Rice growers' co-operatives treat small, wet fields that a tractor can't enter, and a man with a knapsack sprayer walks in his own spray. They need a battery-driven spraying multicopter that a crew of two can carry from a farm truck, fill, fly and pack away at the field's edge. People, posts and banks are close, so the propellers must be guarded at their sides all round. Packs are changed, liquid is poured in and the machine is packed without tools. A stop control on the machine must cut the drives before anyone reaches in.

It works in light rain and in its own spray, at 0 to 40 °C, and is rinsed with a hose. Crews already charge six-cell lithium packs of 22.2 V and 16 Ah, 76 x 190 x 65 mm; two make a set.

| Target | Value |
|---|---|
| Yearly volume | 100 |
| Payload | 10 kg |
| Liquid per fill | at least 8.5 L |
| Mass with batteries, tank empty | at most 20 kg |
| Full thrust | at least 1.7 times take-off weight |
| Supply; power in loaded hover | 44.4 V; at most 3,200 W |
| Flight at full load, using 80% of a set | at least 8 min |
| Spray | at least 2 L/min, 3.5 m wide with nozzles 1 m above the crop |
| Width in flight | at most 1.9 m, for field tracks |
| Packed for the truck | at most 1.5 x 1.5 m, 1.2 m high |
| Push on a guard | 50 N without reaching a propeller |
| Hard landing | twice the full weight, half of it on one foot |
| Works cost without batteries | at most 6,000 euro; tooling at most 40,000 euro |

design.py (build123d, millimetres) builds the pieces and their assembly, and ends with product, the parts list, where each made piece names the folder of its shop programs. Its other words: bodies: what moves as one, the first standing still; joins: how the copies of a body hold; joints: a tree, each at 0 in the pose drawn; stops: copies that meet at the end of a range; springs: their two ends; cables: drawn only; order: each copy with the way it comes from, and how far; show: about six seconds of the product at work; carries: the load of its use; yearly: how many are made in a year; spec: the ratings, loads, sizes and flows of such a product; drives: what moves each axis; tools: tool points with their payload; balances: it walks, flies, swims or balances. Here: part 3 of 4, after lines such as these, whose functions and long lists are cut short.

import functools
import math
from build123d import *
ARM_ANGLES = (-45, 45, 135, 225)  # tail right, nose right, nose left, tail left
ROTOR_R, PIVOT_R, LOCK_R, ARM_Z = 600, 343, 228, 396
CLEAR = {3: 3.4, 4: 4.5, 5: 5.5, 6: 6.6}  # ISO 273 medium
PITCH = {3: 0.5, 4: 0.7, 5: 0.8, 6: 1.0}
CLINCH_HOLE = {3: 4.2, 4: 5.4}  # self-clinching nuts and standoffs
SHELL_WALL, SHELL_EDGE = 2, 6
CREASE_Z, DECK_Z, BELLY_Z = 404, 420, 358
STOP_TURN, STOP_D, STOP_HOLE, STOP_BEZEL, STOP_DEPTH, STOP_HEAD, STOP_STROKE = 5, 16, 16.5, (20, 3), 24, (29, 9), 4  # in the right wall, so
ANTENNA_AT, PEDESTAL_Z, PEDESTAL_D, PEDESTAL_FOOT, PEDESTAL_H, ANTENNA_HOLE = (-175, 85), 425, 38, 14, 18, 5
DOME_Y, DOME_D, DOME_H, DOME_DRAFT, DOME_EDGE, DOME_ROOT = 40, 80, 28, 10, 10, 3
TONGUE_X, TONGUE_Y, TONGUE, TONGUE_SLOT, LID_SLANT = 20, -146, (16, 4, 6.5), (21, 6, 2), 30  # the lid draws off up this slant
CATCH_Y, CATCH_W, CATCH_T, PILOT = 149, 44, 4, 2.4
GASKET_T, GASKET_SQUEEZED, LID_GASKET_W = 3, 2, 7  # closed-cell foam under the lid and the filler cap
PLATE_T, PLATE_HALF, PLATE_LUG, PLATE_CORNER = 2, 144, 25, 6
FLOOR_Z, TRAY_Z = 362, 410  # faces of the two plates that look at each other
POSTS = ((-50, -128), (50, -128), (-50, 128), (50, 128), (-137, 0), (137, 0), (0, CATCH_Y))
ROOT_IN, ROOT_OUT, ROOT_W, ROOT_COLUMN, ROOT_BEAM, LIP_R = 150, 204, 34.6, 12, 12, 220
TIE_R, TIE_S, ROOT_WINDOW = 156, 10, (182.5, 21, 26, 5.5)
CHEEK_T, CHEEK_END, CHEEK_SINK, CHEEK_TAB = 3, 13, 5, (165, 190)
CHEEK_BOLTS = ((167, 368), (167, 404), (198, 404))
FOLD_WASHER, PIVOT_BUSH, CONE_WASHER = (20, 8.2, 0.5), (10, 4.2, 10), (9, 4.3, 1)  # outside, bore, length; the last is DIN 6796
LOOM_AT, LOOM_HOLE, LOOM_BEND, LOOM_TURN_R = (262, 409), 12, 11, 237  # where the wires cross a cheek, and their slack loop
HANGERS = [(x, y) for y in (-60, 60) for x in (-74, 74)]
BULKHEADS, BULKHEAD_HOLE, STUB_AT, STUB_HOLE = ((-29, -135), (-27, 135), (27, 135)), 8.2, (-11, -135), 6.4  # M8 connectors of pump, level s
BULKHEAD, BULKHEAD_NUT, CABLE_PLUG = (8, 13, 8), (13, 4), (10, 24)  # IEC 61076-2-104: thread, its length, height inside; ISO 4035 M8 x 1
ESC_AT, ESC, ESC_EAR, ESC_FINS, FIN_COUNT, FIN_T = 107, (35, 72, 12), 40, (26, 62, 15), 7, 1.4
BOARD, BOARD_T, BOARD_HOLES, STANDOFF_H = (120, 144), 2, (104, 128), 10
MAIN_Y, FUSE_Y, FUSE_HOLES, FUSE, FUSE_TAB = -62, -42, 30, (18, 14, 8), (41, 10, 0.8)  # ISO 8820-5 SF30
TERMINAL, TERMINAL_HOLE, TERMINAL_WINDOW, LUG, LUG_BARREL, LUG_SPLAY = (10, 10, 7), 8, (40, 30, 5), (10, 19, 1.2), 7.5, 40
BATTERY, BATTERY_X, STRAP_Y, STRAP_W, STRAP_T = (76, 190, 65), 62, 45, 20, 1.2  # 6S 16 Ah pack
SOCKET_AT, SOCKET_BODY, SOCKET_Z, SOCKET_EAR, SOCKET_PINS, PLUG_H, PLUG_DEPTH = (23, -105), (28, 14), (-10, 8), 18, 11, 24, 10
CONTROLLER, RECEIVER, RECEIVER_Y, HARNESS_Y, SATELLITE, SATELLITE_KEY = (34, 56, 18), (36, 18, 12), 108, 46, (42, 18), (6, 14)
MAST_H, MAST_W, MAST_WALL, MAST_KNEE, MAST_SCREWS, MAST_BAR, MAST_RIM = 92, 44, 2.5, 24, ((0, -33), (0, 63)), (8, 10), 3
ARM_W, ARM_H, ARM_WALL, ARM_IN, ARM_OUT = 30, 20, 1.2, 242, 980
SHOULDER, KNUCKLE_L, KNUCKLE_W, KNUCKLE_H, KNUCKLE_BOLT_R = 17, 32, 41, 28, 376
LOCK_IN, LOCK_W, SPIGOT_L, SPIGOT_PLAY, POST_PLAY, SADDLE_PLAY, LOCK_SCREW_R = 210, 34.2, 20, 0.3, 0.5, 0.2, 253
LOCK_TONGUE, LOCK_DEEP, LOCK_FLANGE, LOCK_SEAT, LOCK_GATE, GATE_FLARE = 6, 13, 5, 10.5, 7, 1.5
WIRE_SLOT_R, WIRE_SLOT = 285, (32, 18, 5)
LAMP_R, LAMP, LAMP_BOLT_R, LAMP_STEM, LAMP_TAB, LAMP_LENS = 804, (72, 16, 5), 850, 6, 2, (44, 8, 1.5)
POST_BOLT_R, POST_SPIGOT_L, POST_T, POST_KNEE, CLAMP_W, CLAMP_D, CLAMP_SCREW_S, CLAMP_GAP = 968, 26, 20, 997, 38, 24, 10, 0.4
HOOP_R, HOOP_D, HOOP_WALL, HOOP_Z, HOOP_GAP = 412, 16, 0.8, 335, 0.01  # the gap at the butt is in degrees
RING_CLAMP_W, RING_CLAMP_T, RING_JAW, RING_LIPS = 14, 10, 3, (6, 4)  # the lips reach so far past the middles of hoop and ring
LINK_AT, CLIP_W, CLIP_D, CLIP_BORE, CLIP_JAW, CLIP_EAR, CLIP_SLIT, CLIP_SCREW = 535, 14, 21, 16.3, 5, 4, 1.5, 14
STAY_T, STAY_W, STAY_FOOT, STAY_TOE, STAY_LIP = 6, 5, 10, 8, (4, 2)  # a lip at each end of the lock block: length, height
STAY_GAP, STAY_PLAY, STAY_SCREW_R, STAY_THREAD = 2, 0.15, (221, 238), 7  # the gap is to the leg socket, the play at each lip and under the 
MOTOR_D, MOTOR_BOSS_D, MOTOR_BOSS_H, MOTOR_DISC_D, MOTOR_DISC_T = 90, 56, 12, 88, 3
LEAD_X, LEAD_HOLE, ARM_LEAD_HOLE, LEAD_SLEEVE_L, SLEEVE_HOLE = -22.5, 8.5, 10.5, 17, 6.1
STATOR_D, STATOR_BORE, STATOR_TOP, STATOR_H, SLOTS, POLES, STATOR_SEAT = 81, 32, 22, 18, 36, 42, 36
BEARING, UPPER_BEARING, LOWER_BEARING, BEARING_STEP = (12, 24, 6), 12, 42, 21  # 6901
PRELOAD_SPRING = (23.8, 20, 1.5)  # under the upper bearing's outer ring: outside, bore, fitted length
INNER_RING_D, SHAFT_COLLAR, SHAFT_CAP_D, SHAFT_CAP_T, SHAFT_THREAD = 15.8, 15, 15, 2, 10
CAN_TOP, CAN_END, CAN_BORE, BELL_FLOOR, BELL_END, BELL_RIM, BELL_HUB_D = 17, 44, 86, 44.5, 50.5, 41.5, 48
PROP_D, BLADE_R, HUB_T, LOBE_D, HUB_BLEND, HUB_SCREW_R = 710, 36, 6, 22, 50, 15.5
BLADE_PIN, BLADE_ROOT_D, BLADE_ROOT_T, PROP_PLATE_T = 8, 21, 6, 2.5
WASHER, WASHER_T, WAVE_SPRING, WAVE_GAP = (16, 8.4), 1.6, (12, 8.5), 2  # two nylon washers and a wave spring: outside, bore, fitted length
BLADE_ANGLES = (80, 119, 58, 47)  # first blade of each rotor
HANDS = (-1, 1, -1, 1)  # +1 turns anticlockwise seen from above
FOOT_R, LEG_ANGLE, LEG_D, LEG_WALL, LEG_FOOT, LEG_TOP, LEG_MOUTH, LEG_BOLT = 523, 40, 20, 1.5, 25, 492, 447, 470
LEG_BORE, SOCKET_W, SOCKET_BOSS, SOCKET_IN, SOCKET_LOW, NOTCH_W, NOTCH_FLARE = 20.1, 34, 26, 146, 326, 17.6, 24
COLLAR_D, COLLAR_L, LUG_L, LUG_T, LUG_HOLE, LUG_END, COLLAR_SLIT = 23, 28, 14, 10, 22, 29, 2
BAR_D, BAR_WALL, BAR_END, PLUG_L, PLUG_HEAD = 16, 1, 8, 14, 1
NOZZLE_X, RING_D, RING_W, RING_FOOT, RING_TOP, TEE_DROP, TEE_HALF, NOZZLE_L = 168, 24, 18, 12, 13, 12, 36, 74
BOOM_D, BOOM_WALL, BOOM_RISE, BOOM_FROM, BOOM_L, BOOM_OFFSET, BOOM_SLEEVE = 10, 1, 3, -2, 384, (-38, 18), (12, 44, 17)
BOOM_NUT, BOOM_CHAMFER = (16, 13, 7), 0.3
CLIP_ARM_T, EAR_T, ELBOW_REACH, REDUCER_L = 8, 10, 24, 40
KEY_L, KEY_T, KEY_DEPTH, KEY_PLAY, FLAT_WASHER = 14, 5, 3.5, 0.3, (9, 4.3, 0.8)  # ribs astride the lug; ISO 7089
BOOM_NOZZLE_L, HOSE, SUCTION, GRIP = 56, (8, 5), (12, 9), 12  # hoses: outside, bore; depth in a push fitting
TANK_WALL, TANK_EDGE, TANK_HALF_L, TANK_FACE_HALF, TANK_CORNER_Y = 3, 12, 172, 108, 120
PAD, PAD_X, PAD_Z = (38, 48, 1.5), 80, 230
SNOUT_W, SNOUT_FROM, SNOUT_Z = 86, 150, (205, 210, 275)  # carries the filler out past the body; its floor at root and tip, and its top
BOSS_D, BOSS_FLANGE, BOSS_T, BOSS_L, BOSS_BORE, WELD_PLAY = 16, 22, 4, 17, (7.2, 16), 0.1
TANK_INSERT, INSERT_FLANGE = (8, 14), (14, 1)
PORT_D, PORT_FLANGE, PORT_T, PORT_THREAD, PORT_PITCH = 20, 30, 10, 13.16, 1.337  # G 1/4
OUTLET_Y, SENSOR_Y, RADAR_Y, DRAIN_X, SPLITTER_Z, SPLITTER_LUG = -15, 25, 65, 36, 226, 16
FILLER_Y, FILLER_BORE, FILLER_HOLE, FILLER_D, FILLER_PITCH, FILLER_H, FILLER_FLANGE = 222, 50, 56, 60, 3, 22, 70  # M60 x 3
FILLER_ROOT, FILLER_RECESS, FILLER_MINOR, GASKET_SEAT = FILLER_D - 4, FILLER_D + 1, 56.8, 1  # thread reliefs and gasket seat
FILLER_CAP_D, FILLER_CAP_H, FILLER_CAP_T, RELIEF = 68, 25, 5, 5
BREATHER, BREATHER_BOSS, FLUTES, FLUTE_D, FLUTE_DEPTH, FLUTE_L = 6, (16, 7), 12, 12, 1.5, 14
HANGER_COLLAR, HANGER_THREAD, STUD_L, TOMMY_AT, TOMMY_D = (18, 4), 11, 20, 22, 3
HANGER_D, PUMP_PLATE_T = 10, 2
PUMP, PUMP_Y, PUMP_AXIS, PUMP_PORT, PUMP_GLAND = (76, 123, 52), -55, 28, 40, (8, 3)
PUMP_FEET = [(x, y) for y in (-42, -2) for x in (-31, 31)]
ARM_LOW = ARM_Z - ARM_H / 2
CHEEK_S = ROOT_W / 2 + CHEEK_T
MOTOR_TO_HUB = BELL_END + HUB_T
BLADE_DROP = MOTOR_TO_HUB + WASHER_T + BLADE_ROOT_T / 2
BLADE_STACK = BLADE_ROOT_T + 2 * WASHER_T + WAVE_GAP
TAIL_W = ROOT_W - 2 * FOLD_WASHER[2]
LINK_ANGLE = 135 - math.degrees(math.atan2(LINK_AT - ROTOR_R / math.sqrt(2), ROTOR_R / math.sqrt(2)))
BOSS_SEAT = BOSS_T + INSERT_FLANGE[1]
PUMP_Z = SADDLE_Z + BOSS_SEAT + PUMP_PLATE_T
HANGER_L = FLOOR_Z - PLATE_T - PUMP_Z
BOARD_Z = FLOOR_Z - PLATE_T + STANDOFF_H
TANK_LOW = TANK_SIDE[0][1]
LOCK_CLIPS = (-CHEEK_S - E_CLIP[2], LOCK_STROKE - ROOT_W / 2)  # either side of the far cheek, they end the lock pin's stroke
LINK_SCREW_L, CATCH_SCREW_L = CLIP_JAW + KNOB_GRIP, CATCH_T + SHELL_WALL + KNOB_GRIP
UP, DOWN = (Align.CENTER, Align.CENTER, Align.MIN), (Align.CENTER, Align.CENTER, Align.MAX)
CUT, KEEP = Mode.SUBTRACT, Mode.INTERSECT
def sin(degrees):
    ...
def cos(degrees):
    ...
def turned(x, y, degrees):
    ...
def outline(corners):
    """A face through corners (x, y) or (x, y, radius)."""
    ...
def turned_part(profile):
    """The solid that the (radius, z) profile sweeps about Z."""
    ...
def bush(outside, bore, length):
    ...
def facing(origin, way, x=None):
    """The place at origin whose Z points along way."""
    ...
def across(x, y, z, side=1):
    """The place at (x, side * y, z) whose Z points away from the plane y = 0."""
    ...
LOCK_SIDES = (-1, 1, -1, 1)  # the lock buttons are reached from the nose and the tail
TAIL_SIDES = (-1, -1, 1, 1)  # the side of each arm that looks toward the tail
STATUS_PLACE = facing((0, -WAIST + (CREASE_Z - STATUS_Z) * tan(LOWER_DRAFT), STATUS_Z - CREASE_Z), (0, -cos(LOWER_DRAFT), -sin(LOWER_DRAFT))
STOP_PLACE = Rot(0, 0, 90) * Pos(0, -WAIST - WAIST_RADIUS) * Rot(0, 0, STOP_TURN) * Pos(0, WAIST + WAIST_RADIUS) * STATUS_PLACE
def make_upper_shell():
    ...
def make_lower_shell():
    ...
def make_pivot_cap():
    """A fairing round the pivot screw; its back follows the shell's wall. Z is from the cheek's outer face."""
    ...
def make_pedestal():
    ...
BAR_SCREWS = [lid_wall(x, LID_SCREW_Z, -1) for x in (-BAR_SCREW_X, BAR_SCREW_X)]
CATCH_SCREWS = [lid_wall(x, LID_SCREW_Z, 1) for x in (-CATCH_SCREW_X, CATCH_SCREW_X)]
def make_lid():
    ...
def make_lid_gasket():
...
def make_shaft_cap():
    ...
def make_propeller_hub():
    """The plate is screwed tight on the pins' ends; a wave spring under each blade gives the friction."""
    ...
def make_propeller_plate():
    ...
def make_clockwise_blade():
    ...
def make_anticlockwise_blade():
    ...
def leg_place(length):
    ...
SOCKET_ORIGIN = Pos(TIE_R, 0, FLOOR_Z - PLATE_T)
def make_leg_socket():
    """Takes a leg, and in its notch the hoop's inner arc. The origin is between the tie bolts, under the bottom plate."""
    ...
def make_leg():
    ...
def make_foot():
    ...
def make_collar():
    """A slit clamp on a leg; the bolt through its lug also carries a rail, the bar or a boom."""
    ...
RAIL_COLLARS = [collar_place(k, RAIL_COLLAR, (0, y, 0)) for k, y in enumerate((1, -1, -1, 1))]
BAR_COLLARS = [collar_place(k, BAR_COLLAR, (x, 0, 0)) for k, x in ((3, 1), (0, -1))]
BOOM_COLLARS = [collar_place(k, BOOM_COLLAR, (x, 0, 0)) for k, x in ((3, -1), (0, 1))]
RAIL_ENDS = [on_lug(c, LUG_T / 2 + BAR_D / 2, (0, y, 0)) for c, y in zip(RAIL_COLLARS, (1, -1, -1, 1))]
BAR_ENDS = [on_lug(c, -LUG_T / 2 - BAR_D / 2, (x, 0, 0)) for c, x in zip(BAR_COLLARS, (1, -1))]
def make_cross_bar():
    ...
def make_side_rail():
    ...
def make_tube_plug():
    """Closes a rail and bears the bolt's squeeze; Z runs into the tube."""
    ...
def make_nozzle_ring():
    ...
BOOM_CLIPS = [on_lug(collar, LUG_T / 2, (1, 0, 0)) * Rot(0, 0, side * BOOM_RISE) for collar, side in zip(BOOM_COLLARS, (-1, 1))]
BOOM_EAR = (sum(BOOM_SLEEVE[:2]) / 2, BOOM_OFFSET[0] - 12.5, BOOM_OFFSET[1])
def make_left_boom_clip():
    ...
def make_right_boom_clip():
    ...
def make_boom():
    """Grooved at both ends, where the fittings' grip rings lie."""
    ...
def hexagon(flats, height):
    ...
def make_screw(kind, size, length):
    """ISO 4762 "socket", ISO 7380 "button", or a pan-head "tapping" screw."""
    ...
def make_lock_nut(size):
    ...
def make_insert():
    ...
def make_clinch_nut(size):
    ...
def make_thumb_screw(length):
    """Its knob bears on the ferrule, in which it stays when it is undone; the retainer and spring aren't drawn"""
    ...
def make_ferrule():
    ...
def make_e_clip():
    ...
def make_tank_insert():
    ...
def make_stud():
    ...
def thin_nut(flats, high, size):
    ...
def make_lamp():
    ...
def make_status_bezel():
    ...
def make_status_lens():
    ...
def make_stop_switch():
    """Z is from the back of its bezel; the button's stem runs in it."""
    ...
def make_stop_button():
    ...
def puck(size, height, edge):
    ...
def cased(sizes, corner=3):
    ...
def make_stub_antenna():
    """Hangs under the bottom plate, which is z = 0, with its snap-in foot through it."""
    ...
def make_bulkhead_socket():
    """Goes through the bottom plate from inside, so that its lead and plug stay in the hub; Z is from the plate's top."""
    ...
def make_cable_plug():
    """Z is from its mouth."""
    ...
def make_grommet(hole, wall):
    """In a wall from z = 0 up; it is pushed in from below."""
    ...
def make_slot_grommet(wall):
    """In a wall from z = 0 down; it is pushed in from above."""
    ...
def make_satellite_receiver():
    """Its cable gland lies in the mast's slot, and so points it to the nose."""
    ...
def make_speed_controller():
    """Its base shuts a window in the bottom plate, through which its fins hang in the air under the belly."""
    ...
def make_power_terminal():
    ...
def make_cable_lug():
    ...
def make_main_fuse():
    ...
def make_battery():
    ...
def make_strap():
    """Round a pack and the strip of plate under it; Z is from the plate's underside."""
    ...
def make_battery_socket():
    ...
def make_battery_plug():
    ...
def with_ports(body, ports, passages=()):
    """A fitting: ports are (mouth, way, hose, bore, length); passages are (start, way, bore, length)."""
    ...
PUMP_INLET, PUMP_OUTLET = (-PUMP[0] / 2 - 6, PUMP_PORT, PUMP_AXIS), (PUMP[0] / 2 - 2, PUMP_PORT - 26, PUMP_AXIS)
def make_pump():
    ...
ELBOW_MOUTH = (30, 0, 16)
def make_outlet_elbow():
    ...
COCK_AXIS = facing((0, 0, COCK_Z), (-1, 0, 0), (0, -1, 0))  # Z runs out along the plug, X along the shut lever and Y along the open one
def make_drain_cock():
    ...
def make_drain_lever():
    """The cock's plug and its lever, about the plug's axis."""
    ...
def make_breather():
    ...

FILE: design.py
def make_level_sensor():
    with BuildPart() as sensor:
        add(hexagon(17, 6))
        Cylinder(6, 14, align=UP)
        Cylinder(PORT_THREAD / 2, 9, align=DOWN)
        with Locations((0, 0, -9)):
            Cone(1, 5, 9, align=DOWN)
    return sensor.part


def make_range_finder():
    with BuildPart() as finder:
        with Locations((0, 25, 0)):
            add(cased((36, 30, 16)))
        with BuildSketch():
            SlotCenterPoint((0, 6), (0, 12), 14)
        extrude(amount=3)
        with Locations((-8, 25, 16), (8, 25, 16)):
            Cylinder(6, 2, align=DOWN, mode=CUT)
        Hole(CLEAR[5] / 2)
    return finder.part


SPLITTER_IN, SPLITTER_OUT = (-SPLITTER_LUG, 4, 8), [(-SPLITTER_LUG + x, -38, 8) for x in (-7.5, 7.5)]


def make_splitter():
    with BuildPart() as body:
        with Locations((-SPLITTER_LUG, -18, 8)):
            Box(30, 12, 15)
        fillet(body.edges().filter_by(Axis.Y), 7)
        with BuildSketch():
            add(outline([(6, 6, 5), (-SPLITTER_LUG, 0), (-SPLITTER_LUG, -16), (6, -8, 5)]))
            Circle(CLEAR[5] / 2, mode=CUT)
        extrude(amount=3)
    return with_ports(body.part, [(SPLITTER_IN, (0, 1, 0), *HOSE, 22), *[(mouth, (0, -1, 0), *HOSE, 20) for mouth in SPLITTER_OUT]], [((-SPLITTER_LUG - 11, -18, 8), (1, 0, 0), 6, 22)])


def nozzle_stem(length):
    """Body and bayonet cap of a nozzle, down from z = 0."""
    return turned_part([(0, 0), (7.5, 0), (7.5, 24 - length), (11, 22 - length), (13.5, 17 - length), (13.5, 8 - length), (8, -length), (0, -length)])


def make_bar_nozzle():
    valve = facing((0, 0, -30), (cos(28), 0, -sin(28)))
    with BuildPart() as body:
        add(nozzle_stem(NOZZLE_L))
        with Locations(valve):
            Cylinder(7, 20, align=UP)
        with Locations(valve * Pos(0, 0, 14)):
            Cylinder(10.5, 20, align=UP)
        with Locations(valve * Pos(0, 0, 32)):
            add(puck(28, 16, 4))
    ports = [((s * TEE_HALF, 0, -TEE_DROP), (s, 0, 0), *HOSE, TEE_HALF) for s in (-1, 1)]
    return with_ports(body.part, ports, [((0, 0, -NOZZLE_L), (0, 0, 1), 4.5, NOZZLE_L - TEE_DROP), ((0, 0, 0), (0, 0, -1), 4, 7)])


ELBOW_NUT, REDUCER_NUT = facing((-ELBOW_REACH, 0, 0), (1, 0, 0)), facing((REDUCER_L / 2, 0, 0), (-1, 0, 0))


def with_nut_seat(body, place):
    with BuildPart() as fitting:
        add(body)
        with Locations(place):
            add(bush(BOOM_NUT[0] + 1, *BOOM_NUT[1:]), mode=CUT)
    return fitting.part


def make_fitting_nut():
    """Draws a fitting's grip ring shut in the boom's groove, so that the fitting neither blows off nor turns."""
    with BuildPart() as nut:
        add(bush(*BOOM_NUT))
        with PolarLocations(BOOM_NUT[0] / 2 + 0.6, 10):
            Cylinder(1, BOOM_NUT[2], align=UP, mode=CUT)
    return nut.part


def make_boom_nozzle():
    with BuildPart() as body:
        add(nozzle_stem(BOOM_NOZZLE_L))
        Sphere(9)
        with Locations((0, 0, -17)):
            add(hexagon(19, 8).moved(Pos(0, 0, -8)))
    return with_nut_seat(with_ports(body.part, [((-ELBOW_REACH, 0, 0), (-1, 0, 0), BOOM_D, 7, ELBOW_REACH)], [((0, 0, -BOOM_NOZZLE_L), (0, 0, 1), 4.5, BOOM_NOZZLE_L)]), ELBOW_NUT)


def make_nozzle_tip():
    return turned_part([(2.25, 0), (5, 0), (5, -6), (3, -12), (0.75, -12), (0.75, -9), (2.25, -7)])


def make_reducer():
    with BuildPart() as body:
        Cylinder(6, 10, rotation=(0, 90, 0))
    return with_nut_seat(with_ports(body.part, [((REDUCER_L / 2, 0, 0), (1, 0, 0), BOOM_D, 6, REDUCER_L / 2), ((-REDUCER_L / 2, 0, 0), (-1, 0, 0), *HOSE, REDUCER_L / 2)]), REDUCER_NUT)


def make_hose(sizes, start, reach, between, end):
    """From one fitting's mouth to another's, each a place whose Z looks out of it. The origin is the first mouth."""
    first, last, far = Plane(start).z_dir, Plane(end).z_dir, end.position - start.position
    with BuildPart() as hose:
        with BuildLine() as way:
            Line(first * -GRIP, first * 2)
            Bezier(first * 2, first * reach, *[Vector(p) - start.position for p in between], far + last * reach, far + last * 2)
            Line(far + last * 2, far - last * GRIP)
        with BuildSketch(Plane(origin=first * -GRIP, z_dir=first)):
            Circle(sizes[0] / 2)
            Circle(sizes[1] / 2, mode=CUT)
        sweep(path=way.wire())
    return hose.part

# ---------------------------------------------------------------- Places
def each(frames, *places):
    return [frame * place for frame in frames for place in places]


def copies(part, places):
    return [place * part for place in places]


def level(spots, z, flip=False):
    return [Pos(x, y, z) * Rot(180 * flip, 0, 0) for x, y in spots]


def cross_bolts(r, z, half, sides):
    """The head of one bolt across each arm; with the sides reversed, its nut."""
    return [arm * across(r, half, z, side) for arm, side in zip(ARMS, sides)]


def mouth(place, point, way):
    return place * facing(point, way)


ARMS = [Rot(0, 0, angle) for angle in ARM_ANGLES]
NOSE_SIDES = [-side for side in TAIL_SIDES]
MOTORS = each(ARMS, Pos(ROTOR_R, 0, ARM_LOW))
ROTORS = [Pos(motor.position) * Rot(0, 0, angle) for motor, angle in zip(MOTORS, BLADE_ANGLES)]
PIVOTS = [Rot(0, 0, angle) * Pos(BLADE_R, 0, -BLADE_DROP) for angle in (0, 120, 240)]
HOOPS = each(ARMS, Pos(ROTOR_R, 0, HOOP_Z))
HANGS = each(HOOPS, *LOW_HANGS)
CLAMPS = each(ARMS, *[Pos(ROTOR_R + HOOP_R, s, HOOP_Z) * Rot(180, 0, 0) for s in (-CLAMP_SCREW_S, CLAMP_SCREW_S)])
CLIPS = [[hoop * Rot(0, 0, s * LINK_ANGLE) * Pos(HOOP_R, 0, 0) * Rot(90 if k % 2 else -90, 0, 0) for s in (-1, 1)] for k, hoop in enumerate(HOOPS)]
LINKS = [Pos(*turned(LINK_AT, 0, 90 * k), HOOP_Z + CLIP_JAW) for k in range(4)]  # link k joins hoops k and k + 1
LAMPS = [[arm * across(LAMP_R, ARM_W / 2, ARM_Z, side) for side in (-1, 1)] for arm in ARMS]
PIVOT_ENDS = each(ARMS, *[across(PIVOT_R, CHEEK_S, ARM_Z, side) for side in (-1, 1)])
LOCKS = [arm * across(LOCK_R, 0, ARM_Z, side) for arm, side in zip(ARMS, LOCK_SIDES)]
CLIPS_ON_LOCKS = [facing((lock * Pos(0, 0, z)).position, Plane(lock).z_dir, (0, 0, -1)) for lock in LOCKS for z in LOCK_CLIPS]
CAP_TURNS = [Rot(0, 0, side * 45) for side in (-1, 1)] * 4
DECK, TANK, PUMP_PLACE, STATUS = Pos(0, 0, DECK_Z), Pos(0, 0, TANK_LOW), Pos(0, PUMP_Y, PUMP_Z), Pos(0, 0, CREASE_Z) * STATUS_PLACE
PLATE_TOP, TRAY_TOP = TRAY_Z + PLATE_T, TRAY_Z + 2 * PLATE_T
MAST_TOP, BLADES, UNDER_BLADE = TRAY_TOP + MAST_H, each(ROTORS, *PIVOTS), -BLADE_ROOT_T / 2 - WASHER_T
FILLER_TOP, TERMINAL_TOP, PLUG_Z = SNOUT_Z[2] + FILLER_H, BOARD_Z + BOARD_T + TERMINAL[2], TRAY_TOP + SOCKET_Z[1] - PLUG_DEPTH
LUGS = [*level(TERMINALS[:2], TERMINAL_TOP), *(place * Rot(0, 0, side * LUG_SPLAY) for side, place in zip((-1, 1), level(TERMINALS[2:], TERMINAL_TOP + FUSE_TAB[2])))]
STOP = Pos(0, 0, CREASE_Z) * STOP_PLACE * Pos(0, 0, 0.16)  # its bezel bridges the hollow of the wall
CATCH_SEAT = Pos(0, CATCH_Y, DECK_Z + CATCH_T)
PLUG_MOUTH = FLOOR_Z - PLATE_T - BULKHEAD_NUT[1] - 1
SPLITTER, OUTLET = TANK * SPLITTER_SEAT * Pos(0, 0, BOSS_SEAT), TANK * OUTLET_SEAT * Pos(0, 0, PORT_T)
RADAR, SENSOR, DRAIN = TANK * RADAR_SEAT * Pos(0, 0, BOSS_SEAT), TANK * SENSOR_SEAT * Pos(0, 0, PORT_T), TANK * DRAIN_SEAT * Pos(0, 0, PORT_T)
RINGS = [Pos(x, BAR_ENDS[0].position.Y, BAR_ENDS[0].position.Z) for x in (-NOZZLE_X, NOZZLE_X)]
BAR_NOZZLES = each(RINGS, Pos(0, 0, -RING_FOOT))
BOOM_EARS = [clip * Pos(side * BOOM_EAR[0], *BOOM_EAR[1:]) for clip, side in zip(BOOM_CLIPS, (-1, 1))]
BOOMS = [clip * facing((side * BOOM_FROM, *BOOM_OFFSET), (side, 0, 0)) for clip, side in zip(BOOM_CLIPS, (-1, 1))]
BOOM_WAYS = [Plane(boom).z_dir for boom in BOOMS]
REDUCERS = [facing(boom.position + way * (GRIP - REDUCER_L / 2), Vector(0, 0, 1) - way * way.Z, way) for boom, way in zip(BOOMS, BOOM_WAYS)]
BOOM_NOZZLES = [facing(boom.position + way * (BOOM_L - GRIP + ELBOW_REACH), Vector(0, 0, 1) - way * way.Z, way) for boom, way in zip(BOOMS, BOOM_WAYS)]
BAR_Y = RINGS[0].position.Y

# Hoses: sizes, first mouth, reach of the curve's end handles, control points between them, last mouth
SUCTION_HOSE = (SUCTION, mouth(OUTLET, ELBOW_MOUTH, (1, 0, 0)), 80, [(-235, OUTLET_Y, 175), (-160, OUTLET_Y, 305)], mouth(PUMP_PLACE, PUMP_INLET, (-1, 0, 0)))
DELIVERY_HOSE = (HOSE, mouth(PUMP_PLACE, PUMP_OUTLET, (0, -1, 0)), 60, [(45, -162, 292)], mouth(SPLITTER, SPLITTER_IN, (0, 1, 0)))
BRANCH_HOSES = [(HOSE, mouth(SPLITTER, out, (0, -1, 0)), 38, [(s * 22, BAR_Y, 87)], mouth(nozzle, (-s * TEE_HALF, 0, -TEE_DROP), (-s, 0, 0)))
                for s, out, nozzle in zip((-1, 1), SPLITTER_OUT, BAR_NOZZLES)]
LOOP_HOSES = [(HOSE, mouth(nozzle, (s * TEE_HALF, 0, -TEE_DROP), (s, 0, 0)), 38, [(s * 260, -290, 88), (s * 128, -286, 126)], mouth(reducer, (-REDUCER_L / 2, 0, 0), (-1, 0, 0)))
              for s, nozzle, reducer in zip((-1, 1), BAR_NOZZLES, REDUCERS)]

if __name__ == "__main__":
    socket, button, tapping = (functools.partial(make_screw, kind) for kind in ("socket", "button", "tapping"))
    bearings = each(MOTORS, Pos(0, 0, -UPPER_BEARING), Pos(0, 0, -LOWER_BEARING))
    assembly = Compound(children=[
        Pos(0, 0, FLOOR_Z - PLATE_T) * make_bottom_plate(),  # Bottom plate-1
        Pos(0, 0, TRAY_Z) * make_top_plate(),  # Top plate-1
        Pos(0, 0, PLATE_TOP) * make_battery_tray(),  # Battery tray-1
        *copies(make_clinch_nut(3), level(TRAY_SCREWS, TRAY_Z, True)),  # Tray nut
        *copies(button(3, 6), level(TRAY_SCREWS, TRAY_TOP)),  # Tray screw
        Pos(0, 0, CREASE_Z) * make_lower_shell(),  # Lower shell-1
        Pos(0, 0, CREASE_Z) * make_upper_shell(),  # Upper shell-1
        *copies(make_hub_post(), level(POSTS, FLOOR_Z)),  # Hub post
        *copies(button(4, 12), level(POSTS, BELLY_Z, True)),  # Belly screw
        *copies(make_deck_spacer(), level(POSTS[:-1], PLATE_TOP)),  # Deck spacer
        *copies(button(4, 10), level(POSTS[:-1], DECK_Z)),  # Deck screw
        *copies(make_root_block(), each(ARMS, Pos(TIE_R, 0, FLOOR_Z))),  # Root block
        *copies(make_cheek(), each(ARMS, *[Pos(PIVOT_R, s, ARM_Z) * Rot(90, 0, 0) for s in (-ROOT_W / 2, CHEEK_S)])),  # Cheek
        *copies(socket(4, 50), each(ARMS, *[across(r, CHEEK_S, z, -1) for r, z in CHEEK_BOLTS])),  # Cheek bolt
        *copies(make_lock_nut(4), each(ARMS, *[across(r, CHEEK_S, z) for r, z in CHEEK_BOLTS])),  # Cheek nut
        *copies(socket(5, 65), each(ARMS, *[Pos(TIE_R, s, PLATE_TOP) for s in (-TIE_S, TIE_S)])),  # Tie bolt
        *copies(make_pivot_pin(), each(ARMS, across(PIVOT_R, 0, ARM_Z))),  # Pivot pin
        *copies(make_pivot_cap(), [end * turn for end, turn in zip(PIVOT_ENDS, CAP_TURNS)]),  # Pivot cap
        *copies(bush(*FOLD_WASHER), each(PIVOT_ENDS, Pos(0, 0, TAIL_W / 2 - CHEEK_S))),  # Fold washer
        *copies(make_pivot_bush(), PIVOT_ENDS),  # Pivot bush
        *copies(bush(*CONE_WASHER), each(PIVOT_ENDS, Pos(0, 0, PIVOT_BUSH[2]))),  # Conical spring washer
        *copies(button(4, 20), each(PIVOT_ENDS, Pos(0, 0, PIVOT_BUSH[2] + CONE_WASHER[2]))),  # Pivot screw
        *copies(make_lock_pin(), LOCKS),  # Lock pin
        *copies(make_lock_spring(), each(LOCKS, Pos(0, 0, CHEEK_S))),  # Lock spring
        *copies(make_e_clip(), CLIPS_ON_LOCKS),  # Lock clip
        DECK * make_lid_gasket(),  # Lid gasket-1
        DECK * make_lid(),  # Lid-1
        DECK * make_lid_bar(),  # Lid bar-1
        *copies(tapping(2.9, 9.5), [DECK * place * Pos(0, 0, -SHELL_WALL) * Rot(180, 0, 0) for place in BAR_SCREWS + CATCH_SCREWS]),  # Lid screw
        Pos(0, CATCH_Y, DECK_Z) * make_catch(),  # Catch-1
        CATCH_SEAT * make_thumb_screw(CATCH_SCREW_L),  # Catch screw-1
        CATCH_SEAT * make_ferrule(),  # Catch ferrule-1
        Pos(0, 0, TRAY_TOP) * make_mast(),  # Mast-1
        *copies(make_pack_stop(), each([Pos(0, 0, TRAY_TOP)], *PACK_STOPS)),  # Pack stop
        *copies(tapping(2.9, 9.5), level([*MAST_SCREWS, *STOP_SCREWS], PLATE_TOP, True)),  # Fixing screw
        Pos(0, DOME_Y, MAST_TOP) * make_satellite_receiver(),  # Satellite receiver-1
        Pos(*ANTENNA_AT, PEDESTAL_Z - PEDESTAL_H) * make_pedestal(),  # Pedestal-1
        Pos(*ANTENNA_AT, PEDESTAL_Z) * puck(46, 7, 3),  # Disc antenna-1
        Pos(*STUB_AT, FLOOR_Z - PLATE_T) * make_stub_antenna(),  # Stub antenna-1
        STATUS * make_status_bezel(),  # Status lamp-1
        STATUS * Pos(0, 0, 2.4) * make_status_lens(),  # Status lens-1
        STOP * make_stop_switch(),  # Stop switch-1
        STOP * make_stop_button(),  # Stop button-1
        STOP * Pos(0, 0, -SHELL_WALL - 3.16) * thin_nut(19, 3, STOP_D),  # Switch nut-1
        *copies(make_bulkhead_socket(), level(BULKHEADS, FLOOR_Z)),  # Bulkhead socket
        *copies(thin_nut(*BULKHEAD_NUT, BULKHEAD[0]), level(BULKHEADS, FLOOR_Z - PLATE_T, True)),  # Bulkhead nut
        *copies(make_cable_plug(), level(BULKHEADS, PLUG_MOUTH)),  # Cable plug

        *copies(make_grommet(LOOM_HOLE, CHEEK_T), each(ARMS, across(LOOM_AT[0], -CHEEK_S, LOOM_AT[1]))),  # Cheek grommet
        *copies(make_slot_grommet(ARM_WALL), each(ARMS, Pos(WIRE_SLOT_R, 0, ARM_LOW + ARM_H))),  # Arm grommet
        Pos(0, HARNESS_Y, TRAY_TOP) * make_slot_grommet(PLATE_T),  # Harness grommet-1
        *copies(make_speed_controller(), each(ARMS, Rot(0, 0, -45) * Pos(ESC_AT, 0, FLOOR_Z))),  # Speed controller
        *copies(button(3, 8), level(ESC_SCREWS, FLOOR_Z + 3)),  # Controller screw
        *copies(make_clinch_nut(3), level(ESC_SCREWS, FLOOR_Z - PLATE_T, True)),  # Controller nut
        *copies(bush(CLINCH_HOLE[3], 3, STANDOFF_H), level(STANDOFFS, FLOOR_Z - PLATE_T)),  # Standoff
        Pos(0, 0, BOARD_Z) * make_distribution_board(),  # Distribution board-1
        *copies(button(3, 8), level(STANDOFFS, BOARD_Z + BOARD_T)),  # Board screw
        Pos(0, 0, TRAY_TOP) * cased((CONTROLLER[0] - 2, CONTROLLER[1] - 2, 3)),  # Damping pad-1
        Pos(0, 0, TRAY_TOP + 3) * cased(CONTROLLER),  # Flight controller-1
        Pos(0, RECEIVER_Y, TRAY_TOP) * cased(RECEIVER),  # Radio receiver-1
        *copies(make_battery_socket(), level(SOCKETS, TRAY_TOP)),  # Battery socket
        *copies(button(3, 8), level(SOCKET_SCREWS, TRAY_TOP + 3)),  # Socket screw
        *copies(make_clinch_nut(3), level(SOCKET_SCREWS, PLATE_TOP, True)),  # Socket nut
        *copies(make_power_terminal(), level(TERMINALS, BOARD_Z + BOARD_T)),  # Power terminal
        Pos(0, FUSE_Y, TERMINAL_TOP) * make_main_fuse(),  # Main fuse-1
        *copies(make_cable_lug(), LUGS),  # Cable lug
        *copies(button(5, 8), each(LUGS, Pos(0, 0, LUG[2]))),  # Terminal screw
        *copies(make_battery_plug(), level(SOCKETS, PLUG_Z)),  # Battery plug
        *copies(make_battery(), level([(-BATTERY_X, 0), (BATTERY_X, 0)], TRAY_TOP)),  # Battery
        *copies(make_strap(), level(STRAPS, PLATE_TOP)),  # Strap
        *copies(make_arm(), each(ARMS, Pos(PIVOT_R, 0, ARM_Z))),  # Arm
        *copies(make_knuckle(), each(ARMS, Pos(PIVOT_R, 0, ARM_Z))),  # Knuckle
        *copies(socket(4, 50), cross_bolts(KNUCKLE_BOLT_R, ARM_Z, KNUCKLE_W / 2, TAIL_SIDES)),  # Knuckle bolt
        *copies(make_lock_nut(4), cross_bolts(KNUCKLE_BOLT_R, ARM_Z, KNUCKLE_W / 2, NOSE_SIDES)),  # Knuckle nut
        *copies(make_lock_block(), each(ARMS, Pos(LOCK_R, 0, ARM_Z))),  # Lock block
        *copies(button(4, 12), each(ARMS, Pos(LOCK_SCREW_R, 0, ARM_LOW) * Rot(180, 0, 0))),  # Lock block screw
        *copies(make_lamp(), LAMPS[0] + LAMPS[3]),  # Red lamp
        *copies(make_lamp(), LAMPS[1] + LAMPS[2]),  # Green lamp
        *copies(make_lamp_sleeve(), each(ARMS, across(LAMP_BOLT_R, -ARM_W / 2, ARM_Z))),  # Lamp sleeve
        *copies(socket(3, 40), cross_bolts(LAMP_BOLT_R, ARM_Z, ARM_W / 2 + LAMP_TAB, TAIL_SIDES)),  # Lamp bolt
        *copies(make_lock_nut(3), cross_bolts(LAMP_BOLT_R, ARM_Z, ARM_W / 2 + LAMP_TAB, NOSE_SIDES)),  # Lamp nut
        *copies(make_drop_post(), each(ARMS, Pos(ARM_OUT, 0, ARM_Z))),  # Drop post
        *copies(button(4, 40), cross_bolts(POST_BOLT_R, ARM_Z, ARM_W / 2, TAIL_SIDES)),  # Post bolt
        *copies(make_lock_nut(4), cross_bolts(POST_BOLT_R, ARM_Z, ARM_W / 2, NOSE_SIDES)),  # Post nut
        *copies(make_insert(), each(CLAMPS, Pos(0, 0, -INSERT_Z))),  # Insert
        *copies(make_post_cap(), each(HOOPS, Pos(HOOP_R, 0, 0))),  # Post cap
        *copies(socket(3, 25), each(CLAMPS, Pos(0, 0, CLAMP_D / 2))),  # Cap screw
        *copies(make_lower_ring(), HOOPS),  # Lower ring
        *copies(make_ring_clamp(), each(HANGS, Pos(0, 0, 0), Rot(0, 0, 180))),  # Ring clamp
        *copies(button(3, 16), each(HANGS, across(0, RING_CLAMP_T / 2, LOW_SCREW_Z, -1))),  # Ring screw
        *copies(make_lock_nut(3), each(HANGS, across(0, RING_CLAMP_T / 2, LOW_SCREW_Z))),  # Ring nut
        *copies(make_hoop(), HOOPS),  # Hoop
        *copies(make_hoop_stay(), each(ARMS, Pos(LOCK_R, STAY_T / 2, ARM_Z) * Rot(90, 0, 0))),  # Hoop stay
        *copies(button(3, 16), each(ARMS, *level([(r, 0) for r in STAY_SCREW_R], ARM_Z - LOCK_DEEP - STAY_FOOT, True))),  # Stay screw
        *copies(make_lower_clip(), CLIPS[0] + CLIPS[2]),  # Lower clip
        *copies(make_upper_clip(), CLIPS[1] + CLIPS[3]),  # Upper clip
        *copies(button(3, 10), each(sum(CLIPS, []), across(CLIP_SCREW, CLIP_SLIT + CLIP_EAR, 0, -1))),  # Clip screw
        *copies(make_thumb_screw(LINK_SCREW_L), LINKS),  # Link screw
        *copies(make_ferrule(), LINKS),  # Link ferrule
        *copies(make_motor_base(), MOTORS),  # Motor base
        *copies(make_motor_sleeve(), each(MOTORS, *level(MOTOR_HOLES, ARM_WALL))),  # Motor sleeve
        *copies(button(4, 30), each(MOTORS, *level(MOTOR_HOLES, ARM_H))),  # Motor screw
        *copies(bush(LEAD_HOLE, LEAD_HOLE - 1, LEAD_SLEEVE_L), each(MOTORS, Pos(LEAD_X, 0, -MOTOR_BOSS_H - MOTOR_DISC_T))),  # Lead grommet
        *copies(make_stator(), each(MOTORS, Pos(0, 0, -STATOR_TOP))),  # Stator
        *copies(bush(BEARING[1], INNER_RING_D + 0.2, BEARING[2]), bearings),  # Bearing outer ring
        *copies(bush(INNER_RING_D, BEARING[0], BEARING[2]), bearings),  # Bearing inner ring
        *copies(bush(*PRELOAD_SPRING), each(MOTORS, Pos(0, 0, -UPPER_BEARING - PRELOAD_SPRING[2]))),  # Preload spring
        *copies(make_bearing_spacer(), each(ROTORS, Pos(0, 0, BEARING[2] - LOWER_BEARING))),  # Bearing spacer
        *copies(make_motor_shaft(), ROTORS),  # Motor shaft
        *copies(make_shaft_cap(), each(ROTORS, Pos(0, 0, BEARING[2] - UPPER_BEARING), Pos(0, 0, -BELL_END - SHAFT_CAP_T))),  # Shaft cap
        *copies(button(5, 10), each(ROTORS, *level([(0, 0)], BEARING[2] - UPPER_BEARING + SHAFT_CAP_T), *level([(0, 0)], -BELL_END - SHAFT_CAP_T, True))),  # Shaft screw
        *copies(make_motor_bell(), ROTORS),  # Motor bell
        *copies(make_magnet_ring(), each(ROTORS, Pos(0, 0, -CAN_TOP))),  # Magnet ring
        *copies(make_propeller_hub(), each(ROTORS, Pos(0, 0, -BELL_END))),  # Propeller hub
        *copies(button(4, 12), each(ROTORS, *level(HUB_SCREWS, -MOTOR_TO_HUB, True))),  # Hub screw
        *copies(make_clockwise_blade(), each(ROTORS[0::2], *PIVOTS)),  # Clockwise blade
        *copies(make_anticlockwise_blade(), each(ROTORS[1::2], *PIVOTS)),  # Anticlockwise blade
        *copies(bush(*WASHER, WASHER_T), each(BLADES, Pos(0, 0, BLADE_ROOT_T / 2), Pos(0, 0, UNDER_BLADE))),  # Friction washer
        *copies(bush(*WAVE_SPRING, WAVE_GAP), each(BLADES, Pos(0, 0, UNDER_BLADE - WAVE_GAP))),  # Wave spring
        *copies(make_propeller_plate(), each(ROTORS, Pos(0, 0, -MOTOR_TO_HUB - BLADE_STACK - PROP_PLATE_T))),  # Propeller plate
        *copies(button(4, 16), each(BLADES, *level([(0, 0)], UNDER_BLADE - WAVE_GAP - PROP_PLATE_T, True))),  # Blade screw
        *copies(make_leg_socket(), each(ARMS, SOCKET_ORIGIN)),  # Leg socket
        *copies(make_leg(), each(ARMS, leg_place(LEG_FOOT))),  # Leg
        *copies(socket(4, 35), each(ARMS, leg_place(LEG_BOLT) * across(0, SOCKET_BOSS / 2, 0, -1))),  # Leg bolt
        *copies(make_lock_nut(4), each(ARMS, leg_place(LEG_BOLT) * across(0, SOCKET_BOSS / 2, 0))),  # Leg nut
        *copies(make_foot(), each(ARMS, Pos(FOOT_R, 0, 0))),  # Foot
        *copies(make_collar(), RAIL_COLLARS + BAR_COLLARS + BOOM_COLLARS),  # Collar
        *copies(make_side_rail(), [RAIL_ENDS[0], RAIL_ENDS[3]]),  # Side rail
        BAR_ENDS[0] * make_cross_bar(),  # Cross bar-1
        *copies(make_tube_plug(), each(RAIL_ENDS + BAR_ENDS, facing((-BAR_END, 0, 0), (1, 0, 0), (0, 0, 1)))),  # Tube plug
        *copies(button(4, 35), each(RAIL_ENDS, Pos(0, 0, BAR_D / 2)) + each(BAR_ENDS, Pos(0, 0, BAR_D / 2 + LUG_T))),  # Rail bolt
        *copies(make_lock_nut(4), each(RAIL_ENDS, *level([(0, 0)], -BAR_D / 2 - LUG_T, True)) + each(BAR_ENDS, *level([(0, 0)], -BAR_D / 2, True))),  # Rail nut
        BOOM_CLIPS[0] * make_left_boom_clip(),  # Left boom clip-1
        BOOM_CLIPS[1] * make_right_boom_clip(),  # Right boom clip-1
        *copies(bush(*FLAT_WASHER), each(BOOM_CLIPS, Pos(0, 0, CLIP_ARM_T))),  # Boom washer
        *copies(button(4, 25), each(BOOM_CLIPS, Pos(0, 0, CLIP_ARM_T + FLAT_WASHER[2]))),  # Boom bolt
        *copies(make_lock_nut(4), each(BOOM_CLIPS, *level([(0, 0)], -LUG_T, True))),  # Boom nut
        *copies(button(3, 16), each(BOOM_EARS, Pos(0, 0, EAR_T / 2))),  # Sleeve screw
        *copies(make_lock_nut(3), each(BOOM_EARS, *level([(0, 0)], -EAR_T / 2, True))),  # Sleeve nut
        *copies(make_boom(), BOOMS),  # Boom
        *copies(make_reducer(), REDUCERS),  # Reducer fitting
        *copies(make_fitting_nut(), each(REDUCERS, REDUCER_NUT)),  # Reducer nut
        *copies(make_boom_nozzle(), BOOM_NOZZLES),  # Boom nozzle
        *copies(make_fitting_nut(), each(BOOM_NOZZLES, ELBOW_NUT)),  # Elbow nut
        *copies(make_nozzle_tip(), each(BOOM_NOZZLES, Pos(0, 0, -BOOM_NOZZLE_L))),  # Boom tip
        *copies(make_nozzle_ring(), RINGS),  # Nozzle ring
        *copies(button(4, 30), each(RINGS, Pos(0, 0, RING_TOP))),  # Nozzle bolt
        *copies(make_bar_nozzle(), BAR_NOZZLES),  # Bar nozzle
        *copies(make_nozzle_tip(), each(BAR_NOZZLES, Pos(0, 0, -NOZZLE_L))),  # Bar tip
        TANK * make_tank(),  # Tank-1
        *copies(make_tank_boss(), each([TANK], *BOSS_SEATS)),  # Tank boss
        *copies(make_tank_insert(), each(each([TANK], *BOSS_SEATS), Pos(0, 0, BOSS_T))),  # Tank insert
        *copies(make_tank_port(), each([TANK], *PORT_SEATS)),  # Tank port
        TANK * FILLER_SEAT * make_filler_neck(),  # Filler neck-1
        Pos(0, FILLER_Y, FILLER_TOP + GASKET_SQUEEZED) * make_filler_cap(),  # Filler cap-1
        Pos(0, FILLER_Y, FILLER_TOP) * make_cap_gasket(),  # Cap gasket-1
        Pos(0, FILLER_Y, FILLER_TOP + GASKET_SQUEEZED + FILLER_CAP_T + BREATHER_BOSS[1]) * make_breather(),  # Breather valve-1
        *copies(cased(PAD, 2), [facing((x, -TANK_HALF_L, PAD_Z), (0, -1, 0), (1, 0, 0)) for x in (-PAD_X, PAD_X)]),  # Tank pad
        Pos(0, 0, PUMP_Z - PUMP_PLATE_T) * make_pump_plate(),  # Pump plate-1
        *copies(make_stud(), level(HANGERS, PUMP_Z + (STUD_L - PUMP_PLATE_T) / 2)),  # Hanger stud
        *copies(make_hanger(), level(HANGERS, PUMP_Z)),  # Hanger
        *copies(socket(5, 10), level(HANGERS, FLOOR_Z)),  # Hanger screw
        PUMP_PLACE * make_pump(),  # Pump-1
        *copies(button(4, 8), each([PUMP_PLACE], *level(PUMP_FEET, 3))),  # Pump screw
        *copies(make_clinch_nut(4), each([PUMP_PLACE], *level(PUMP_FEET, -PUMP_PLATE_T, True))),  # Pump nut
        OUTLET * make_outlet_elbow(),  # Outlet elbow-1
        SENSOR * make_level_sensor(),  # Level sensor-1
        DRAIN * make_drain_cock(),  # Drain cock-1
        DRAIN * COCK_AXIS * make_drain_lever(),  # Drain lever-1
        RADAR * make_range_finder(),  # Range finder-1
        SPLITTER * make_splitter(),  # Splitter-1
        *copies(button(5, 16), each([SPLITTER, RADAR], Pos(0, 0, 3))),  # Boss screw
        Pos(SUCTION_HOSE[1].position) * make_hose(*SUCTION_HOSE),  # Suction hose-1
        Pos(DELIVERY_HOSE[1].position) * make_hose(*DELIVERY_HOSE),  # Delivery hose-1
        Pos(BRANCH_HOSES[0][1].position) * make_hose(*BRANCH_HOSES[0]),  # Left branch hose-1
        Pos(BRANCH_HOSES[1][1].position) * make_hose(*BRANCH_HOSES[1]),  # Right branch hose-1
        Pos(LOOP_HOSES[0][1].position) * make_hose(*LOOP_HOSES[0]),  # Left boom hose-1
        Pos(LOOP_HOSES[1][1].position) * make_hose(*LOOP_HOSES[1]),  # Right boom hose-1
    ])


# ---------------------------------------------------------------- The product
def named(piece, count=1, group=0):
    """The names of a piece's copies in one of its groups of count."""
    return [f"{piece}-{group * count + n + 1}" for n in range(count)]


def one(piece, k=0):
    return f"{piece}-{k + 1}"


def spot(place, x=0, y=0, z=0):
    return [round(v, 3) for v in (place * Pos(x, y, z)).position]


def way(place, x=0, y=0, z=0):
    return [round(v, 5) for v in (place * Pos(x, y, z)).position - place.position]


def made(name, material, finish, **more):
    return {name: {"folder": name.lower().replace(" ", "_"), "material": material, "finish": finish, **more}}


def bought(name, what, finish=None, material=None, grams=None, **more):
    return {name: {"bought": what, **{k: v for k, v in (("finish", finish), ("material", material), ("grams", grams)) if v}, **more}}


def thread(male, size, pitch, start, end):
    return {"male": male, "d": size, "pitch": pitch, "from": [0, 0, start], "to": [0, 0, end]}


ALU, HARD_ALU = "aluminium 6061-T6", "aluminium 7075-T6"
YELLOW, BLACK, BLACK_METAL, CREAM = "#f7bd08 plastic", "black plastic", "#1c1c1e anodised aluminium", "#dfcfa8 plastic"
# A screw that goes into a tapped hole or a clinch nut has threadlocker, thumb screws have a nylon patch and terminal screws a spring washer; none is drawn
FASTENERS = {
    "ISO7380 M3x6": ("Tray screw",), "ISO7380 M3x8": ("Board screw", "Controller screw", "Socket screw"), "ISO7380 M3x10": ("Clip screw",), "ISO7380 M3x16": ("Sleeve screw", "Stay screw", "Ring screw"),
    "ISO7380 M4x8": ("Pump screw",), "ISO7380 M4x10": ("Deck screw",), "ISO7380 M4x12": ("Belly screw", "Lock block screw", "Hub screw"), "ISO7380 M4x16": ("Blade screw",),
    "ISO7380 M4x25": ("Boom bolt",), "ISO7380 M4x30": ("Motor screw", "Nozzle bolt"), "ISO7380 M4x35": ("Rail bolt",), "ISO7380 M4x40": ("Post bolt",),
    "ISO7380 M5x8": ("Terminal screw",), "ISO7380 M5x10": ("Shaft screw",), "ISO7380 M5x16": ("Boss screw",), "TAPPING 2.9x9.5": ("Lid screw", "Fixing screw"),
    "ISO4026 M5x20": ("Hanger stud",), "ISO4035 M8x1": ("Bulkhead nut",), "DIN6799 7": ("Lock clip",),
    "ISO4762 M3x40": ("Lamp bolt",), "ISO4762 M5x10": ("Hanger screw",), "ISO4762 M4x35": ("Leg bolt",), "ISO4762 M4x50": ("Cheek bolt", "Knuckle bolt"), "ISO4762 M5x65": ("Tie bolt",),
    "ISO10511 M3": ("Lamp nut", "Sleeve nut", "Ring nut"), "ISO10511 M4": ("Cheek nut", "Knuckle nut", "Post nut", "Leg nut", "Rail nut", "Boom nut"),
    "CLINCH M3": ("Tray nut", "Controller nut", "Socket nut"), "CLINCH M4": ("Pump nut",), "STANDOFF M3x10": ("Standoff",), "ISO7089 M4": ("Boom washer",)}
MOTOR_KIT = "frameless outrunner motor 8118, 36 slots 42 poles, 100 rpm/V, 44.4 V 60 A peak"
BAR_NOZZLE, BOOM_NOZZLE = "flat-fan nozzle 110-015 with drip and air-bleed valve, on a push-in tee 8 mm with an M4 brass insert", "flat-fan nozzle 110-015 with check strainer, on a compression elbow 10 mm"
STATUS_LAMP, PLUG_PAIR = "panel status LED 5 V 0.3 W", "anti-spark battery connector 150 A, 300 A peak, with two signal pins"
STOP_SWITCH, DRAIN_COCK = "latching emergency stop switch 16 mm, two break contacts 60 V 1 A, IP65", "miniature plug cock G1/4 with detent lever"
REDUCER = "straight connector, push-in 8 mm to compression 10 mm"
CAPTIVE = {name: (f"captive thumb screw M4x{length:g} with fluted knob and press-in ferrule", length) for name, length in (("Link", LINK_SCREW_L), ("Catch", CATCH_SCREW_L))}
HOSES = ("Suction hose", "Delivery hose", "Left branch hose", "Right branch hose", "Left boom hose", "Right boom hose")

pieces = {
    **made("Top plate", HARD_ALU, BLACK_METAL),  # its clinch nuts are the hardened kind
    **made("Bottom plate", ALU, BLACK_METAL), **made("Battery tray", ALU, BLACK_METAL), **made("Cheek", ALU, BLACK_METAL), **made("Root block", ALU, BLACK_METAL),
    **made("Hub post", ALU, "#a3201c anodised aluminium"), **made("Deck spacer", ALU, "aluminium"),
    **made("Pivot pin", "stainless steel 303", "stainless steel"), **made("Pivot bush", ALU, BLACK_METAL),
    **made("Lower shell", "ASA", YELLOW), **made("Upper shell", "ASA", YELLOW), **made("Lid", "ASA", YELLOW),
    **{k: v for name in ("Pivot cap", "Lid bar", "Catch", "Pedestal") for k, v in made(name, "PA12", YELLOW).items()},
    **made("Distribution board", "FR4", "green"),  # coated with silicone after soldering, its screw terminals masked
    **made("Arm", ALU, BLACK_METAL), **made("Knuckle", ALU, "#b0a9a2 anodised aluminium"), **made("Lock block", ALU, "aluminium"),
    **made("Motor sleeve", ALU, "aluminium"), **made("Lamp sleeve", ALU, "aluminium"),
    **made("Drop post", "PA12", BLACK), **made("Post cap", "PA12", BLACK), **made("Hoop", ALU, "#f7c20a paint"),
    **made("Lower ring", ALU, "#f7c20a paint"), **made("Ring clamp", "PA12", BLACK),
    **made("Lower clip", ALU, "aluminium"), **made("Upper clip", ALU, "aluminium"),
    **made("Motor base", ALU, BLACK_METAL), **made("Motor bell", ALU, BLACK_METAL), **made("Motor shaft", "stainless steel 303", "stainless steel"),
    **made("Bearing spacer", ALU, "aluminium"), **made("Shaft cap", "stainless steel 303", "stainless steel"),
    **made("Propeller hub", HARD_ALU, "#8f8a84 anodised aluminium"), **made("Propeller plate", ALU, "#8f8a84 anodised aluminium"),
    **made("Clockwise blade", "PA6-GF30", "#545a63 plastic"), **made("Anticlockwise blade", "PA6-GF30", "#545a63 plastic"),
    **made("Leg socket", ALU, BLACK_METAL), **made("Leg", HARD_ALU, BLACK_METAL), **made("Foot", "rubber EPDM", "#2c2e31 rubber"), **made("Collar", ALU, "aluminium"),
    **made("Side rail", ALU, BLACK_METAL), **made("Cross bar", ALU, BLACK_METAL), **made("Tube plug", "acetal (POM)", BLACK),
    **made("Left boom clip", "PA12", BLACK), **made("Right boom clip", "PA12", BLACK), **made("Nozzle ring", "PA12", BLACK), **made("Boom", ALU, BLACK_METAL),
    **made("Tank", "HDPE", CREAM), **made("Tank boss", "HDPE", CREAM), **made("Tank port", "HDPE", CREAM),
    **made("Filler neck", "HDPE", CREAM, threads=[thread(True, FILLER_D, FILLER_PITCH, FILLER_H, BOSS_T + RELIEF)]),
    **made("Filler cap", "acetal (POM)", BLACK, threads=[thread(False, FILLER_D, FILLER_PITCH, FILLER_CAP_T - FILLER_CAP_H, -GASKET_SEAT - RELIEF)]),
    **made("Cap gasket", "foam", "black foam"),  # closed-cell polyethylene
    **made("Pump plate", ALU, "aluminium"),
    **made("Hanger", ALU, BLACK_METAL, threads=[thread(False, 5, PITCH[5], 0, HANGER_THREAD), thread(False, 5, PITCH[5], HANGER_L, HANGER_L - HANGER_THREAD)]),
    **made("Lock pin", "stainless steel 303", "blackened steel"), **made("Lock spring", "stainless steel 304", "stainless steel"),
    **made("Mast", "PA12", BLACK), **made("Pack stop", "PA12", BLACK),
    **made("Lid gasket", "foam", "#8a7a50 foam"),  # closed-cell polyethylene
    **made("Hoop stay", ALU, BLACK_METAL),
    **{name: {"bought": what, "finish": "stainless steel"} for what, names in FASTENERS.items() for name in names},
    **bought("Pivot screw", "ISO7380 M4x20", "blackened steel"), **bought("Cap screw", "ISO4762 M3x25", "blackened steel"),
    **bought("Insert", "INSERT M3x6"), **bought("Friction washer", "NYLON M8"), **bought("Bearing outer ring", "BEARING 6901"), **bought("Bearing inner ring", "BEARING 6901"),
    **bought("Fold washer", "fibre friction washer 8.2 x 20 x 0.5", "#6b3a26 plastic", "phenolic laminate", 0.2),
    **bought("Wave spring", "crest-to-crest wave spring 8.5 x 12, free length 4.3, 60 N at 2 mm", "stainless steel", "stainless spring steel 301", 0.3),
    **bought("Conical spring washer", "conical spring washer DIN 6796 M4", "blackened steel", "spring steel", 0.4),  # drawn pressed flat
    **bought("Preload spring", "bearing preload wave spring 20 x 23.8, free length 3, 40 N at 1.5 mm", "stainless steel", "stainless spring steel 301", 0.4),
    **{k: v for name, (what, length) in CAPTIVE.items() for k, v in {
        **bought(f"{name} screw", what, "#1b2350 plastic", "stainless steel", 4, threads=[thread(True, 4, PITCH[4], 0, -length)]), **bought(f"{name} ferrule", what, "stainless steel", "stainless steel", 2.5)}.items()},
    **bought("Tank insert", "flanged self-tapping insert M5 x 14", "brass", "brass", 4.5, threads=[thread(True, TANK_INSERT[0], -1, 0, -TANK_INSERT[1]), thread(False, 5, PITCH[5], INSERT_FLANGE[1], -TANK_INSERT[1])]),
    **bought("Stator", MOTOR_KIT, "copper", "steel", 280), **bought("Magnet ring", MOTOR_KIT, "black paint", "steel", 140),
    **bought("Speed controller", "potted brushless speed controller 12S 80 A, 120 A peak, with heat sink", BLACK_METAL, "aluminium", 85),
    **bought("Flight controller", "flight controller 5 V 3 W with two supply inputs, three inertial units and barometer", "#3a3d42 anodised aluminium", "aluminium", 65),
    **bought("Damping pad", "double-sided damping foam pad 3 mm", "black foam", "foam", 2),
    **bought("Radio receiver", "2.4 GHz 12-channel radio receiver 5 V 0.5 W", BLACK, "ABS", 14),
    **bought("Satellite receiver", "GNSS receiver with compass 5 V 0.5 W", BLACK, "ABS", 35),
    **bought("Stop switch", STOP_SWITCH, "#f7c20a plastic", "PA6", 11, threads=[thread(True, STOP_D, 1, 0, -10)]), **bought("Stop button", STOP_SWITCH, "#d01c14 plastic", "PA6", 5),
    **bought("Switch nut", "panel nut M16 x 1", BLACK, "PA6", 1, threads=[thread(False, STOP_D, 1, 0, 3)]),
    **bought("Bulkhead socket", "M8 panel connector with leads, 4 pins 60 V 4 A, IP67", "nickel", "brass", 6, threads=[thread(True, BULKHEAD[0], 1, 0, -BULKHEAD[1])]),
    **bought("Cable plug", "M8 cable connector, 4 pins 60 V 4 A, IP67", BLACK, "TPU", 5, threads=[thread(False, BULKHEAD[0], 1, 0, PLATE_T + BULKHEAD_NUT[1] + 1 - BULKHEAD[1])]),
    **bought("Disc antenna", "adhesive disc antenna 2.4 GHz", "#f1ede2 plastic", "ABS", 14), **bought("Stub antenna", "snap-in stub antenna 2.4 GHz", "black rubber", "rubber", 5),
    **bought("Status lamp", STATUS_LAMP, "#33261a plastic", "ABS", 5), **bought("Status lens", STATUS_LAMP, "#f3e6b8 plastic", "PC", 2),
    **bought("Red lamp", "LED marker lamp, red, 12 V 1 W, IP67", "#e8281e plastic", "PC", 8), **bought("Green lamp", "LED marker lamp, green, 12 V 1 W, IP67", "#18c060 plastic", "PC", 8),
    **bought("Cheek grommet", "rubber grommet for a 12 mm hole", "black rubber", "rubber", 0.6),
    **bought("Arm grommet", "oval rubber grommet 32 x 18, for 1.2 mm sheet", "black rubber", "rubber", 0.8), **bought("Harness grommet", "oval rubber grommet 32 x 18, for 2 mm sheet", "black rubber", "rubber", 0.9),
    **bought("Lead grommet", "silicone sleeve grommet 8.5 x 7.5 x 17", "black rubber", "silicone", 0.3),
    **bought("Battery", "lithium polymer pack 6S 22.2 V 16 Ah, 400 A, with thermistor and an 80 V protection switch that conducts while its enable loop is closed", "#26282c plastic", "lithium polymer", 1900),
    **bought("Battery socket", PLUG_PAIR + ", panel socket", "#e8a81c plastic", "PA6", 16), **bought("Battery plug", PLUG_PAIR + ", plug", "#e8a81c plastic", "PA6", 18),
    **bought("Main fuse", "bolt-down fuse SF30 58 V 150 A", BLACK, "PA6-GF30", 6),
    **bought("Power terminal", "solder-in screw terminal M5 250 A", "tin", "brass", 5, threads=[thread(False, 5, PITCH[5], 0, TERMINAL[2])]),
    **bought("Cable lug", "crimp ring lug M5 for 8 AWG", "tin", "copper", 3),
    **bought("Strap", "hook-and-loop battery strap 20 mm", "black fabric", "webbing", 7, flexible=True),
    **bought("Tank pad", "weldable polyethylene hook pad 38 x 48", "black fabric", "HDPE", 2),
    **bought("Pump", "self-priming brushless diaphragm pump 48 V 60 W, 5 L/min, bypass at 0.35 MPa, IP67, with push-in fittings", BLACK, "PA6-GF30", 390),
    **bought("Outlet elbow", "push-in elbow G1/4 to 12 mm with strainer", BLACK, "acetal", 18, threads=[thread(True, PORT_THREAD, PORT_PITCH, 0, -9)]),
    **bought("Level sensor", "optical liquid level sensor G1/4, 5 V", BLACK, "PPSU", 8, threads=[thread(True, PORT_THREAD, PORT_PITCH, 0, -9)]),
    **bought("Drain cock", DRAIN_COCK, BLACK, "acetal", 10, threads=[thread(True, PORT_THREAD, PORT_PITCH, 0, -9)]), **bought("Drain lever", DRAIN_COCK, BLACK, "acetal", 2),
    **bought("Breather valve", "two-way breather and relief valve M6, opens at 0.02 bar", BLACK, "acetal", 2, threads=[thread(True, BREATHER, PITCH[BREATHER], 0, -2 * BREATHER)]),
    **bought("Range finder", "downward lidar range finder 5 V 0.5 W, IP67", BLACK, "ABS", 20),
    **bought("Splitter", "push-in Y fitting 8 mm with mounting eye", "#6c6a6e plastic", "acetal", 14),
    **bought("Reducer fitting", REDUCER, BLACK, "acetal", 10), **bought("Reducer nut", REDUCER, "#56688f plastic", "acetal", 1),
    **bought("Bar nozzle", BAR_NOZZLE, BLACK, "acetal", 58, threads=[thread(False, 4, PITCH[4], 0, -7)]), **bought("Bar tip", BAR_NOZZLE, "brass", "brass", 5),
    **bought("Boom nozzle", BOOM_NOZZLE, BLACK, "acetal", 32), **bought("Boom tip", BOOM_NOZZLE, "brass", "brass", 5), **bought("Elbow nut", BOOM_NOZZLE, "#56688f plastic", "acetal", 1),
    **{name: {"bought": "polyurethane hose {} x {}".format(*sizes), "finish": "#dca93c plastic", "material": "TPU", "flexible": True} for name, sizes in zip(HOSES, [SUCTION] + [HOSE] * 5)},
}

bodies = {"frame": ["Bottom plate-1"], "lid": ["Lid-1", "Lid bar-1", *named("Lid screw", 4), "Catch-1", "Catch ferrule-1"], "catch screw": ["Catch screw-1"],
          "filler cap": ["Filler cap-1", "Cap gasket-1", "Breather valve-1"], "drain lever": ["Drain lever-1"], "stop button": ["Stop button-1"]}
joins, joints, stops, springs, drives = [], [], [], [], []
BELLY_ORDER, ARM_ORDER, HOOP_ORDER, LEG_ORDER, PROP_ORDER = [], [], [], [], []

ABOVE, BELOW, LID_WAY = [0, 0, 1], [0, 0, -1], [0, sin(LID_SLANT), cos(LID_SLANT)]
LINK_OUT, CATCH_OUT, FILLER_OUT = (360 * turns for turns in (7, 9.5, 6.5))
LINK_ARMS = (2, 2, 4, 4)  # the arms whose hoops have the upper tongues, and so the knobs: they fold first


def put(names, side=None, travel=60, **more):
    return {"put": [names] if isinstance(names, str) else names, **({"from": side, "travel": travel} if side else {}), **more}


def blade_name(k, j):
    return one("Anticlockwise blade" if HANDS[k] > 0 else "Clockwise blade", 3 * (k // 2) + j)
